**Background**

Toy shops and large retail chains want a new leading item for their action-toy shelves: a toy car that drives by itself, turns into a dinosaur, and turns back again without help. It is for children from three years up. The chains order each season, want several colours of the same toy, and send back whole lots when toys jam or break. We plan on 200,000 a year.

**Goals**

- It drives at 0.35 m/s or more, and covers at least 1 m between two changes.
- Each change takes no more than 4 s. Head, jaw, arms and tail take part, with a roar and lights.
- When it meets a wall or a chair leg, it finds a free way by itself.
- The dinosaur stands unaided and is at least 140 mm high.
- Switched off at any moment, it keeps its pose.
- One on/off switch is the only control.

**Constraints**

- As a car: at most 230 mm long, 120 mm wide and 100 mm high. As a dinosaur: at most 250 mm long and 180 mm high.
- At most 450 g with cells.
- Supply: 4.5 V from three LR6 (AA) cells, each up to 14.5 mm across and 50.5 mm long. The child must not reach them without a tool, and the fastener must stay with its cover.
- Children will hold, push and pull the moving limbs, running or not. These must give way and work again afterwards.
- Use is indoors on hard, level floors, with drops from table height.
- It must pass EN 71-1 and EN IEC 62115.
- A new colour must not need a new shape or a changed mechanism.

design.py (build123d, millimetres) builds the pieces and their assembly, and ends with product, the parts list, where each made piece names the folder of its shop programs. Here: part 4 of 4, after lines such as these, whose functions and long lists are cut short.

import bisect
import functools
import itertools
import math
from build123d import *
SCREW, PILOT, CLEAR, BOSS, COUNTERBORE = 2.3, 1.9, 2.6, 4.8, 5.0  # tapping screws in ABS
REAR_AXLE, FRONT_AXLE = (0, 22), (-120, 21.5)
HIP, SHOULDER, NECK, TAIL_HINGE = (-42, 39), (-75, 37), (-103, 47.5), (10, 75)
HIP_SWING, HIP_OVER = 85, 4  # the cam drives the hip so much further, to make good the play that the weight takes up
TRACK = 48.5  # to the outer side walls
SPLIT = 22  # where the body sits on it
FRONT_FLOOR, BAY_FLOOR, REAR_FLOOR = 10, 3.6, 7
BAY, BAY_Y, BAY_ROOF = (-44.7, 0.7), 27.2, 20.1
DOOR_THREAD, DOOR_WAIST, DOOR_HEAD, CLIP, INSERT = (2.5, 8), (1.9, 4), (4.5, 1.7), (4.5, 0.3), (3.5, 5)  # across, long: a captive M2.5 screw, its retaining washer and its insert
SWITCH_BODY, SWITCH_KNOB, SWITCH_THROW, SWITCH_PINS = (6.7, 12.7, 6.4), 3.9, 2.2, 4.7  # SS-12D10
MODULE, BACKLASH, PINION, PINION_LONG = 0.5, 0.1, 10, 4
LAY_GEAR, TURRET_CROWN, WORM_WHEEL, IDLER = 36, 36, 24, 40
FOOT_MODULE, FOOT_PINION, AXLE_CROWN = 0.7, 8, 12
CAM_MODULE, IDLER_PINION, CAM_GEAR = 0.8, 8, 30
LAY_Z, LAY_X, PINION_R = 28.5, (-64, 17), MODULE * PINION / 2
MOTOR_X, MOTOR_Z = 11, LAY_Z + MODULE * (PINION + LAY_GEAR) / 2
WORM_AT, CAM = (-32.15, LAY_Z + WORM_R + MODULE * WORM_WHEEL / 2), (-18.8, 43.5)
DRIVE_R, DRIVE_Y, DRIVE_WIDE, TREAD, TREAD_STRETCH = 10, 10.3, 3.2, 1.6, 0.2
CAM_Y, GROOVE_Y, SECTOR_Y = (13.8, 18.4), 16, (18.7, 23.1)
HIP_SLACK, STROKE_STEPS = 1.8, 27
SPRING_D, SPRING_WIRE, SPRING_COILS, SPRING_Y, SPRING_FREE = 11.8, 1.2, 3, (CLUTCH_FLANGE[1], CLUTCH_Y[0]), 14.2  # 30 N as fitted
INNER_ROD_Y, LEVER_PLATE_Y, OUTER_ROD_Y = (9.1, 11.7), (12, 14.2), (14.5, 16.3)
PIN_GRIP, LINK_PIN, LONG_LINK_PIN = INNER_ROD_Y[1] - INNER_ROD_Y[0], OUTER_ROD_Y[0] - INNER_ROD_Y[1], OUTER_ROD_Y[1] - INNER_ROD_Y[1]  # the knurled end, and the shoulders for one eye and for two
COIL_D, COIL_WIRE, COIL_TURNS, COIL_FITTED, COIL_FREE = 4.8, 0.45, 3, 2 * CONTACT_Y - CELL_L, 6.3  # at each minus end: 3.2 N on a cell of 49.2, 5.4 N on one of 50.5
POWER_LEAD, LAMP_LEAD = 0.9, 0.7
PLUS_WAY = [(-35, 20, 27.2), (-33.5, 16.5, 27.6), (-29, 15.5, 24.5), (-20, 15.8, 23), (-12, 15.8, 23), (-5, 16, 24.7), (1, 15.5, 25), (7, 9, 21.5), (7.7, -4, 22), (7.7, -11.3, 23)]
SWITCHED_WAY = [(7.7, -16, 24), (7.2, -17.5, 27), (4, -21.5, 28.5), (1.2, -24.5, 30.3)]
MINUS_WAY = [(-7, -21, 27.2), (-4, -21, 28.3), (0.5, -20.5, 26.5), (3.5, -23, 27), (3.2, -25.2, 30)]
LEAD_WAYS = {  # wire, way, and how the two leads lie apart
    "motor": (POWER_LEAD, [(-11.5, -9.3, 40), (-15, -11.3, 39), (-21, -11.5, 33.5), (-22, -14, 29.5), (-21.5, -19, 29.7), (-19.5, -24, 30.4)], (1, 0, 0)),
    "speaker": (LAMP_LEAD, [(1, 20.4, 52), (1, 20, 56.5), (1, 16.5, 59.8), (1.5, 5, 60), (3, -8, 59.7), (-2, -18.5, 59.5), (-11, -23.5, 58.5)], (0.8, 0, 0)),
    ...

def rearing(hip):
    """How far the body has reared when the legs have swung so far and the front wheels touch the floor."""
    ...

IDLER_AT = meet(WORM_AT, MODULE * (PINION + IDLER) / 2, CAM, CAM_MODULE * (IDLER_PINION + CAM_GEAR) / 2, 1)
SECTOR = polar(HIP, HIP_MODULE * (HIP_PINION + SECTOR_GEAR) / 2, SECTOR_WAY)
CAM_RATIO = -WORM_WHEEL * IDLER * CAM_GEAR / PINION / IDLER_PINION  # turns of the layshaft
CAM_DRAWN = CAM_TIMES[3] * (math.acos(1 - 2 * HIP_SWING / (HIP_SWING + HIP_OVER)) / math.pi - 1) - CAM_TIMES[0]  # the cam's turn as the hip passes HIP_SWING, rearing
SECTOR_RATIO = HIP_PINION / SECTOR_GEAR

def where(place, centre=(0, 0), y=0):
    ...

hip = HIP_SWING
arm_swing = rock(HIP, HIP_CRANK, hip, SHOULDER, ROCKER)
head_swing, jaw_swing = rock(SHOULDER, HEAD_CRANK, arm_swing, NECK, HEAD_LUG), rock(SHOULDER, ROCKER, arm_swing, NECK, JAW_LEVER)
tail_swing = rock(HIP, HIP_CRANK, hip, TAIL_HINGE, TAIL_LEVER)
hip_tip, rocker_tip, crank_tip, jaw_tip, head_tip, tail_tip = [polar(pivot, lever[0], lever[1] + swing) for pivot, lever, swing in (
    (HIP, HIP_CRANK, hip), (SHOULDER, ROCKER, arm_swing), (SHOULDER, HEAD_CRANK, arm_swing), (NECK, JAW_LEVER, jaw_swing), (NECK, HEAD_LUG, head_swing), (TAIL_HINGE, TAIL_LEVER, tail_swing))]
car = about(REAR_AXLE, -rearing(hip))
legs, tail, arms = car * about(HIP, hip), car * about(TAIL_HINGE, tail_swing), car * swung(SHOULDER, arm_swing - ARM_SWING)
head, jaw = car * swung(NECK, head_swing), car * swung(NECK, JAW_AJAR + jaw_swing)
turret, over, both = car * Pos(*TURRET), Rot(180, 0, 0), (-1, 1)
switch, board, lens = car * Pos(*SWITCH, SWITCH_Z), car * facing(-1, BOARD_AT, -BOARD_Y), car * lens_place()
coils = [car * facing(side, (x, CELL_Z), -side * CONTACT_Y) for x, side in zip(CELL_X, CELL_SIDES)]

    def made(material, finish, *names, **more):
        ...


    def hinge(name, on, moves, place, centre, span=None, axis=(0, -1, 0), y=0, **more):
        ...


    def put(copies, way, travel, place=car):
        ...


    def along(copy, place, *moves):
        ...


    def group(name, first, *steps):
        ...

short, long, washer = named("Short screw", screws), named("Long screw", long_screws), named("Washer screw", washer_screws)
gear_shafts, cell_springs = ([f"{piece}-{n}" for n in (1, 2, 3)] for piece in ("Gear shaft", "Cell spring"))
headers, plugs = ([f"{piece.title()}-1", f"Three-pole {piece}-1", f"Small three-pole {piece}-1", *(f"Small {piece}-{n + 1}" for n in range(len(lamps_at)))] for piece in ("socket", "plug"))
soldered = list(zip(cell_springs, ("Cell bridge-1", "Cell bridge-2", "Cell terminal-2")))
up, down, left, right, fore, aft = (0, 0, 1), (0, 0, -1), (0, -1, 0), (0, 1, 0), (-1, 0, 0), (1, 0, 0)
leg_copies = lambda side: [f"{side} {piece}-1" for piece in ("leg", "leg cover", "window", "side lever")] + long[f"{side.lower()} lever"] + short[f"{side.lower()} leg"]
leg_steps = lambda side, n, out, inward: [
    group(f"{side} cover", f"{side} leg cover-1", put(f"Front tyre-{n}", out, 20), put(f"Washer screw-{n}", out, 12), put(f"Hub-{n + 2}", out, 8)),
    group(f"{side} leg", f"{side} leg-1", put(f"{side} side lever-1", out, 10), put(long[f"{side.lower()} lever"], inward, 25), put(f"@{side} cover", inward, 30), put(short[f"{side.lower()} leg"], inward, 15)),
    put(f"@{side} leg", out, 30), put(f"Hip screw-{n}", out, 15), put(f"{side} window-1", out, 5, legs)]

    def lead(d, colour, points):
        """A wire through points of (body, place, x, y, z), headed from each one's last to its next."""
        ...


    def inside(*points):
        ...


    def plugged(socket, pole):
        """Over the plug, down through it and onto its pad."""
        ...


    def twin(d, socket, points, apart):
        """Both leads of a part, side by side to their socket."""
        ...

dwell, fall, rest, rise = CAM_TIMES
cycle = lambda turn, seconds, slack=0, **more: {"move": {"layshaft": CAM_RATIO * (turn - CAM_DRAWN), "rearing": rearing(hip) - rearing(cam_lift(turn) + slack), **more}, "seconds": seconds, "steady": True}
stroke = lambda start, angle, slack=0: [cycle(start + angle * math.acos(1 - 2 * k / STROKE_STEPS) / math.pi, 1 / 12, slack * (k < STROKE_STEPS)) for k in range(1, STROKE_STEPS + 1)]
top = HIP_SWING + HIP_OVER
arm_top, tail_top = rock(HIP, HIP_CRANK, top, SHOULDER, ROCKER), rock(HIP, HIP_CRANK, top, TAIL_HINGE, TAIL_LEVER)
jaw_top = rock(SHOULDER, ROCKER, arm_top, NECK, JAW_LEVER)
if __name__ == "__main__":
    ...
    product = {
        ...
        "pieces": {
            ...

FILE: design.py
            **made("PC", "#1e5ae0 translucent plastic", "Canopy", "Palate", "Left window", "Right window", "Left side lever", "Right side lever", "Rear lens"),
            **made("PC", "#ee2a1e plastic", "Jaw pin"),
            **made("ABS", "#d0d0d4 paint", "Hub"),
            **made("TPE", "black rubber", "Tread"),
            **made("acetal (POM)", "white plastic", "Pinion", "Lay pinion", "Lay gear", "Worm", "Turret crown", "Axle crown", "Foot pinion", "Worm wheel", "Clutch disc", "Clutch hub", "Axle cap", "Idler gear", "Cam gear", "Cam", "Sector gear", "Hip pinion"),
            **made("acetal (POM)", "black plastic", "Drive wheel", "Hip crank", "Head crank", "Rocker", "Jaw lever", "Neck rod", "Tail rod", "Jaw link", "Head link"),
            **made("cold-heading steel C10C", "nickel", "Rear axle", "Layshaft", "Gear shaft", "Turret shaft", "Drive axle", "Tail pin", "Link pin", "Long link pin"),
            **made("free-cutting steel 11SMnPb30", "nickel", "Hip shaft", "Arm shaft"),
            **made("steel DC01", "nickel", "Cell terminal", "Cell bridge"),
            **made("spring steel", "nickel", "Cell spring"),
            **made("spring steel", "steel", "Clutch spring"),
            **made("FR4", "green", "Sound board"),
            "Motor": {"bought": "FA-130 brushed motor, 3 to 6 V, 8000 rpm at 0.4 A, 1.3 A stalled", "finish": "zinc steel", "grams": 16},
            "Motor shaft": {"bought": "FA-130 brushed motor, 3 to 6 V, 8000 rpm at 0.4 A, 1.3 A stalled", "finish": "steel", "grams": 0.8},
            "Switch": {"bought": "slide switch SS-12D10, 3 A at 30 V DC", "finish": "zinc steel", "grams": 1.3},
            "Switch knob": {"bought": "slide switch SS-12D10, 3 A at 30 V DC", "finish": "black plastic", "grams": 0.1},
            "Speaker": {"bought": "speaker 27 mm, 32 ohm 0.5 W", "finish": "black plastic", "grams": 5},
            "LED": {"bought": "LED 3", "finish": "clear"},
            "Cell": {"bought": "CELL AA", "grams": 23},
            "Socket": {"bought": "JST PH header B2B-PH-K, 2 A", "finish": "white plastic", "grams": 0.1},
            "Plug": {"bought": "JST PH plug PHR-2, 2 A", "finish": "white plastic", "grams": 0.1},
            "Three-pole socket": {"bought": "JST PH header B3B-PH-K, 2 A", "finish": "white plastic", "grams": 0.15},
            "Three-pole plug": {"bought": "JST PH plug PHR-3, 2 A", "finish": "white plastic", "grams": 0.15},
            "Small socket": {"bought": "JST ZH header B2B-ZR, 1 A", "finish": "white plastic", "grams": 0.06},
            "Small plug": {"bought": "JST ZH plug ZHR-2, 1 A", "finish": "white plastic", "grams": 0.05},
            "Small three-pole socket": {"bought": "JST ZH header B3B-ZR, 1 A", "finish": "white plastic", "grams": 0.08},
            "Small three-pole plug": {"bought": "JST ZH plug ZHR-3, 1 A", "finish": "white plastic", "grams": 0.07},
            "Hip screw": {"bought": "ISO7045 M3x6"},
            "Door screw": {"bought": "captive pan-head screw M2.5 x 8, shank waisted to 1.9", "finish": "zinc steel", "grams": 0.4,
                           "threads": [{"male": True, "d": DOOR_THREAD[0], "pitch": 0.45, "from": [0, 0, -DOOR_WAIST[1]], "to": [0, 0, -DOOR_THREAD[1]]}]},
            "Door clip": {"bought": "spring-steel retaining washer for captive M2.5 screws, 4.5 x 0.3", "finish": "blackened steel", "grams": 0.03, "flexible": True},
            "Door insert": {"bought": "INSERT M2.5x5"},
            "Short screw": {"bought": "TAPPING 2.3x6"},
            "Long screw": {"bought": "TAPPING 2.3x8"},
            "Washer screw": {"bought": "washer-head tapping screw 2.3 x 6", "finish": "zinc steel", "grams": 0.35, "threads": [{"male": True, "d": SCREW, "pitch": -1, "from": [0, 0, 0], "to": [0, 0, -6]}]}},
        "bodies": {
            "rear axle": ["Rear axle-1", "Axle cap-1", "Axle cap-2"],
            "chassis": ["Chassis-1", "Battery door-1", "Body-1", "Deck-1", "Spoiler-1", "Rear lens-1", "Tail pin-1", "Left gearbox half-1", "Right gearbox half-1", *gear_shafts,
                        "Motor-1", "Switch-1", "Sound board-1", *headers, *plugs, "Speaker-1", "LED-1", "LED-2", "LED-3", "LED-4", "Door screw-1", "Door clip-1", "Door insert-1",
                        "Cell-1", "Cell-2", "Cell-3", "Cell terminal-1", "Cell terminal-2", "Cell bridge-1", "Cell bridge-2", *cell_springs,
                        *short["contacts"], *short["board"], *short["deck"], *long["gearbox"], *long["chassis"], *washer["sector"], *washer["feet"], *washer["switch"]],
            "rotor": ["Motor shaft-1", "Pinion-1"],
            "layshaft": ["Layshaft-1", "Lay gear-1", "Worm-1", "Lay pinion-1"],
            "turret shaft": ["Turret shaft-1", "Turret crown-1", "Foot pinion-1"],
            "turret": ["Turret-1", "Turret disc-1", *short["turret"]],
            "drive wheels": ["Drive axle-1", "Axle crown-1", "Drive wheel-1", "Drive wheel-2", "Tread-1", "Tread-2"],
            "worm wheel": ["Worm wheel-1"],
            "idler": ["Idler gear-1"],
            "cam": ["Cam gear-1", "Cam-1"],
            "sector": ["Sector gear-1"],
            # The hip pinion moves with the legs only until the clutch slips; that slip has no joint
            "legs": ["Hip shaft-1", "Hip pinion-1", "Clutch disc-1", "Clutch hub-1", "Clutch spring-1", "Hip crank-1", "Hip screw-1", "Hip screw-2", *leg_copies("Left"), *leg_copies("Right"), *washer["wheels"]],
            "neck rod": ["Neck rod-1"],
            "arms": ["Arm shaft-1", "Rocker-1", "Head crank-1", "Left arm-1", "Right arm-1"],
            "jaw link": ["Jaw link-1", "Long link pin-2", "Link pin-1"],
            "jaw": ["Jaw-1", "Jaw lever-1", "Jaw pin-1", "Jaw pin-2"],
            "head link": ["Head link-1", "Link pin-3", "Link pin-4"],
            "head": ["Head-1", "Canopy-1", "Palate-1", *long["head"]],
            "tail rod": ["Tail rod-1", "Long link pin-1"],
            "tail": ["Tail-1", "Link pin-2"],
            "left rear wheel": ["Rear tyre-1", "Hub-1"],
            "right rear wheel": ["Rear tyre-2", "Hub-2"],
            "left front wheel": ["Front tyre-1", "Hub-3"],
            "right front wheel": ["Front tyre-2", "Hub-4"],
            "slider": ["Slider-1", "Switch knob-1"]},
        # Mouldings are solvent-bonded, so that no small piece comes off; speaker and LEDs sit in hot-melt.
        # The hip's screws are locked by a dry nylon patch, which leaves the legs' ABS hubs unharmed.
        # The round shafts, the pins and the arm shaft have knurls, which the drawing leaves out
        "joins": [
            *([a, b, "press"] for b, pressed in {
                "Motor shaft-1": ["Pinion-1"], "Layshaft-1": ["Lay gear-1", "Worm-1", "Lay pinion-1"], "Turret shaft-1": ["Turret crown-1", "Foot pinion-1"],
                "Left gearbox half-1": gear_shafts, "Cam gear-1": ["Cam-1"], "Drive axle-1": ["Axle crown-1", "Drive wheel-1", "Drive wheel-2"],
                "Drive wheel-1": ["Tread-1"], "Drive wheel-2": ["Tread-2"], "Rear axle-1": ["Axle cap-1", "Axle cap-2"],
                "Hip shaft-1": ["Clutch hub-1", "Hip crank-1", "Left leg cover-1", "Right leg cover-1"], "Arm shaft-1": ["Rocker-1", "Head crank-1", "Left arm-1", "Right arm-1"],
                "Jaw lever-1": ["Jaw pin-1", "Jaw pin-2"],
                "Tail rod-1": ["Long link pin-1"], "Tail-1": ["Link pin-2"], "Jaw link-1": ["Long link pin-2", "Link pin-1"], "Head link-1": ["Link pin-3", "Link pin-4"],
                "Deck-1": ["Tail pin-1"], "Chassis-1": ["Door insert-1"]}.items() for a in pressed),
            *([a, b, "press"] for a, b in zip(plugs, headers)), *([a, "Sound board-1", "solder"] for a in headers), *([a, b, "solder"] for a, b in soldered),
            *([a, b, "glue"] for a, b in (
                ("Hub-1", "Rear tyre-1"), ("Hub-2", "Rear tyre-2"), ("Hub-3", "Front tyre-1"), ("Hub-4", "Front tyre-2"), ("Canopy-1", "Head-1"),
                ("Spoiler-1", "Deck-1"), ("Left window-1", "Left leg-1"), ("Right window-1", "Right leg-1"), ("Jaw pin-1", "Jaw-1"), ("Jaw pin-2", "Jaw-1"),
                ("Speaker-1", "Right gearbox half-1"), ("LED-1", "Chassis-1"), ("LED-2", "Chassis-1"), ("LED-3", "Chassis-1"), ("LED-4", "Rear lens-1")))],
        "joints": [
            # Nothing holds this hinge but the floor: the legs prop the body on the front wheels, and its weight brings it down after them
            hinge("rearing", "rear axle", "chassis", car, REAR_AXLE, (rearing(hip) - rearing(top), rearing(hip)), holds_by="load", after={"layshaft": CAM_RATIO * (dwell + fall - CAM_DRAWN)}),
            hinge("cam", "chassis", "cam", car, CAM),
            hinge("idler", "chassis", "idler", car, IDLER_AT),
            hinge("worm wheel", "chassis", "worm wheel", car, WORM_AT),
            hinge("layshaft", "chassis", "layshaft", car, (0, LAY_Z), axis=aft),
            hinge("rotor", "chassis", "rotor", car, (0, MOTOR_Z), axis=aft),
            hinge("turret shaft", "chassis", "turret shaft", turret, (0, LAY_Z), axis=up),
            hinge("turret", "chassis", "turret", turret, (0, SPLIT), axis=up),
            hinge("drive wheels", "turret", "drive wheels", turret, (0, DRIVE_R)),
            hinge("sector", "chassis", "sector", car, SECTOR, (-HIP_OVER * SECTOR_RATIO, HIP_SWING * SECTOR_RATIO), y=SECTOR_Y[0]),
            hinge("hip", "chassis", "legs", car, HIP, (HIP_OVER, -HIP_SWING)),
            hinge("shoulder", "chassis", "arms", car, SHOULDER, (arm_top - arm_swing, -arm_swing)),
            hinge("jaw link", "arms", "jaw link", car, rocker_tip, y=-INNER_ROD_Y[1]),
            hinge("neck rod", "jaw link", "neck rod", car, rocker_tip, y=-OUTER_ROD_Y[0]),
            hinge("jaw", "chassis", "jaw", car, NECK, (jaw_top - jaw_swing, -jaw_swing)),
            hinge("head link", "arms", "head link", car, crank_tip, y=INNER_ROD_Y[1]),
            {**hinge("neck", "chassis", "head", car, NECK), "range": [-head_swing - 0.5, 0.05]},  # its crank passes dead centre as the dinosaur comes up
            hinge("tail", "chassis", "tail", car, TAIL_HINGE, (tail_top - tail_swing, -tail_swing)),
            hinge("tail rod", "tail", "tail rod", car, tail_tip, y=-INNER_ROD_Y[1]),
            *(hinge(f"{side} rear wheel", "rear axle", f"{side} rear wheel", car, REAR_AXLE, y=way * TRACK) for side, way in zip(("left", "right"), both)),
            *(hinge(f"{side} front wheel", "legs", f"{side} front wheel", legs, FRONT_AXLE, y=way * TRACK) for side, way in zip(("left", "right"), both)),
            # The knob's stops and detent are inside the switch.
            {"name": "switch", "type": "slide", "on": "chassis", "moves": "slider", "at": where(switch), "axis": right, "range": [-SWITCH_THROW, 0], "holds_by": ["Switch-1", "Switch knob-1"]}],
        "loops": [{"between": bodies, "at": where(car, tip, y), "axis": left} for bodies, tip, y in (
            (["tail rod", "legs"], hip_tip, -INNER_ROD_Y[1]), (["neck rod", "tail rod"], hip_tip, -OUTER_ROD_Y[0]), (["jaw link", "jaw"], jaw_tip, -INNER_ROD_Y[1]), (["head link", "head"], head_tip, INNER_ROD_Y[1]))],
        "couples": [{"follows": follows, "drive": driver, "ratio": ratio, "between": pair} for follows, driver, ratio, pair in (
            ("rotor", "layshaft", -LAY_GEAR / PINION, ["Pinion-1", "Lay gear-1"]),
            ("worm wheel", "layshaft", -1 / WORM_WHEEL, ["Worm wheel-1", "Worm-1"]),
            ("idler", "worm wheel", -PINION / IDLER, ["Idler gear-1", "Worm wheel-1"]),
            ("cam", "idler", -IDLER_PINION / CAM_GEAR, ["Cam gear-1", "Idler gear-1"]),
            ("turret shaft", "layshaft", PINION / TURRET_CROWN, ["Turret crown-1", "Lay pinion-1"]),
            ("drive wheels", "turret shaft", -FOOT_PINION / AXLE_CROWN, ["Axle crown-1", "Foot pinion-1"]),  # truly a differential: they follow the shaft less the turret's swivel
            ("hip", "sector", -1 / SECTOR_RATIO, ["Hip pinion-1", "Sector gear-1"]))],
        "followers": [{"joint": "sector", "between": ["Sector gear-1", "Cam-1"], "pushed": True}],
        "springs": [{"copy": "Clutch spring-1", "from": ["legs", where(car, HIP, SPRING_Y[0])], "to": ["legs", where(car, HIP, SPRING_Y[1])]},
                    *({"copy": copy, "from": ["chassis", where(place)], "to": ["chassis", where(place * Pos(0, 0, COIL_FITTED))]} for copy, place in zip(cell_springs, coils))],
        # The one motor, rated after its first stage. From there it is 5.4 to 1 to the drive wheels (0.43 m/s) and 360 to 1 to the cam (a cycle in 10 s).
        "drives": [{"joint": "layshaft", "by": ["Motor-1", "Motor shaft-1"], "rated": 0.003, "peak": 0.012, "speed": 13300}],
        # One rail: three AA cells, 4.5 V; 0.6 A with all running, 1.5 A as the motor starts. Plus runs through the 3 A slide switch, the only stop, to J1, the fuse F1 and the reverse guard Q3.
        # Motor: J2, MOSFET Q1 and shunt R8; the chip stops it after 0.3 s over 0.7 A, and its own 0.5 A fuse F2 stands behind that.
        # Speaker: transistor Q2, J3. Flank, mouth and rear LEDs: the voice chip's outputs, J4 to J7. There are no brakes or encoders.
        "cables": [
            lead(POWER_LEAD, "red", inside(*PLUS_WAY)), lead(POWER_LEAD, "red", inside(*SWITCHED_WAY) + plugged("supply", 0)), lead(POWER_LEAD, "black", inside(*MINUS_WAY) + plugged("supply", 1)),
            *(wire for socket, (d, way, apart) in LEAD_WAYS.items() for wire in twin(d, socket, inside(*way), apart))],
        "spec": {"size": [220, None, 162], "grams": 400, "volts": 4.5},
        "order": [
            {"put": ["Chassis-1"]}, put("Door insert-1", down, 12),
            *(group(plate, plate, put(spring, way, 5)) for (spring, plate), way in zip(soldered, (right, left, right))),
            put("Cell terminal-1", up, 22), *(put(f"@{plate}", up, 22) for _, plate in soldered), put(short["contacts"], up, 10),
            put("Slider-1", up, 20), put(["Switch-1", "Switch knob-1"], up, 20), put(washer["switch"], up, 20), put("LED-1", right, 6), put("LED-2", left, 6),
            group("drive wheels", "Drive axle-1", put("Axle crown-1", left, 15), put("Drive wheel-1", left, 5), put("Drive wheel-2", right, 5), put("Tread-1", left, 5), put("Tread-2", right, 5)),
            group("turret shaft", "Turret shaft-1", put("Turret crown-1", up, 10)),
            group("turret", "Turret-1", put("@turret shaft", up, 12), put("Foot pinion-1", down, 14), put("@drive wheels", down, 20), put("Turret disc-1", down, 12), put(short["turret"], down, 12)),
            group("motor", ["Motor-1", "Motor shaft-1"], put("Pinion-1", aft, 10)),
            group("layshaft", "Layshaft-1", put("Worm-1", fore, 40), put("Lay pinion-1", fore, 6), put("Lay gear-1", aft, 6)),
            group("train", "@layshaft", put("@turret", down, 15), put("@motor", up, 15)),
            group("hip", "Hip shaft-1", put("Clutch hub-1", left, 60), put("Clutch spring-1", right, 36), put("Clutch disc-1", right, 27), put("Hip pinion-1", right, 25)),
            group("gearbox", "Left gearbox half-1", put(gear_shafts, right, 10), put("@train", right, 40),
                  put("Worm wheel-1", right, 18), put("Idler gear-1", right, 15), put("Cam gear-1", right, 15), put("@hip", right, 56), put("Right gearbox half-1", right, 42), put(long["gearbox"], left, 15),
                  put("Cam-1", right, 14), put("Sector gear-1", right, 10), put(washer["sector"], right, 10), put("Speaker-1", right, 8)),
            put("@gearbox", up, 50), put(washer["feet"], up, 40), put("LED-3", aft, 4.5),
            # The linkage is built on the bench, each joint on its pin, and goes on before the body.
            group("rocker", "Arm shaft-1", put("Rocker-1", left, 26)),
            group("neck rod", "Long link pin-1", put("Neck rod-1", right, 10), put("Hip crank-1", right, 22), put("Tail rod-1", right, 5)),
            group("jaw link", "Link pin-1", put("Jaw lever-1", right, 8), put("Jaw link-1", right, 5)),
            group("linkage", "@neck rod", put("Long link pin-2", left, 10), put("@rocker", right, 22), put("@jaw link", right, 12)),
            group("head link", "Link pin-3", put("Head crank-1", left, 8), put("Head link-1", left, 5)),
            put("@linkage", left, 50), put("@head link", right, 26),
            group("board", "Sound board-1", put(headers, left, 5)), put("@board", left, 20), put(short["board"], left, 15),
            group("rear lamp", "Rear lens-1", put("LED-4", fore, 8, lens)), put("@rear lamp", up, 42, lens), put(plugs, left, 6),
            group("body", "Body-1", put("Deck-1", up, 20), put(short["deck"], down, 50)),
            put("@body", up, 55), put(long["chassis"], down, 65),
            put("Tail-1", up, 40), put("Tail pin-1", left, 45), along("Link pin-2", car, (0, LINK_PIN + PIN_GRIP + 0.3, 0), (-3, 0, 2), (-3, 0, 30)), along("Spoiler-1", car, (0, 0, 3.5), (40, 0, 0)),
            put("Palate-1", fore, 45, head), put("Jaw pin-1", left, 18), put("Jaw pin-2", right, 18), put("Link pin-4", right, 15),
            group("skull", "Head-1", put("Canopy-1", up, 10, head)), put("@skull", up, 45, head), put(long["head"], down, 15, head),
            along("Jaw-1", head, (-3, 0, -14), (-50, 0, -10)),
            put("Left arm-1", left, 15), put("Right arm-1", right, 15),
            put(["Cell-1", "Cell-2", "Cell-3"], down, 20), put("Door clip-1", down, 10),
            {**put("Battery door-1", (0.87, 0, -0.5), 10), "turn": {"at": where(car, (BAY[0], BAY_FLOOR + 1.5)), "axis": right, "angle": 20}}, put("Door screw-1", down, 12),
            put("Rear axle-1", left, 80), put("Rear tyre-1", left, 20), put("Rear tyre-2", right, 20), put("Axle cap-1", left, 8), put("Axle cap-2", right, 8), put("Hub-1", left, 8), put("Hub-2", right, 8),
            *leg_steps("Left", 1, left, right), *leg_steps("Right", 2, right, left)],
        "rolls": {"along": fore, "wheels": [[f"{side} {end.lower()} wheel", f"{end} tyre-{n}"] for end in ("Front", "Rear") for n, side in ((1, "left"), (2, "right"))]},
        "show": [{"light": True, "seconds": 0.1}, *stroke(-dwell - rise, rise)[-2:], cycle(dwell, 0.25), *stroke(dwell, fall, HIP_SLACK),
                 cycle(dwell + fall + 0.4 * rest, 2 / 3, roll=150), cycle(dwell + fall + 0.6 * rest, 1 / 3, turret=-180), cycle(dwell + fall + rest, 2 / 3, roll=0),
                 *stroke(dwell + fall + rest, rise), cycle(360, 1 / 3, turret=-360)],
    }
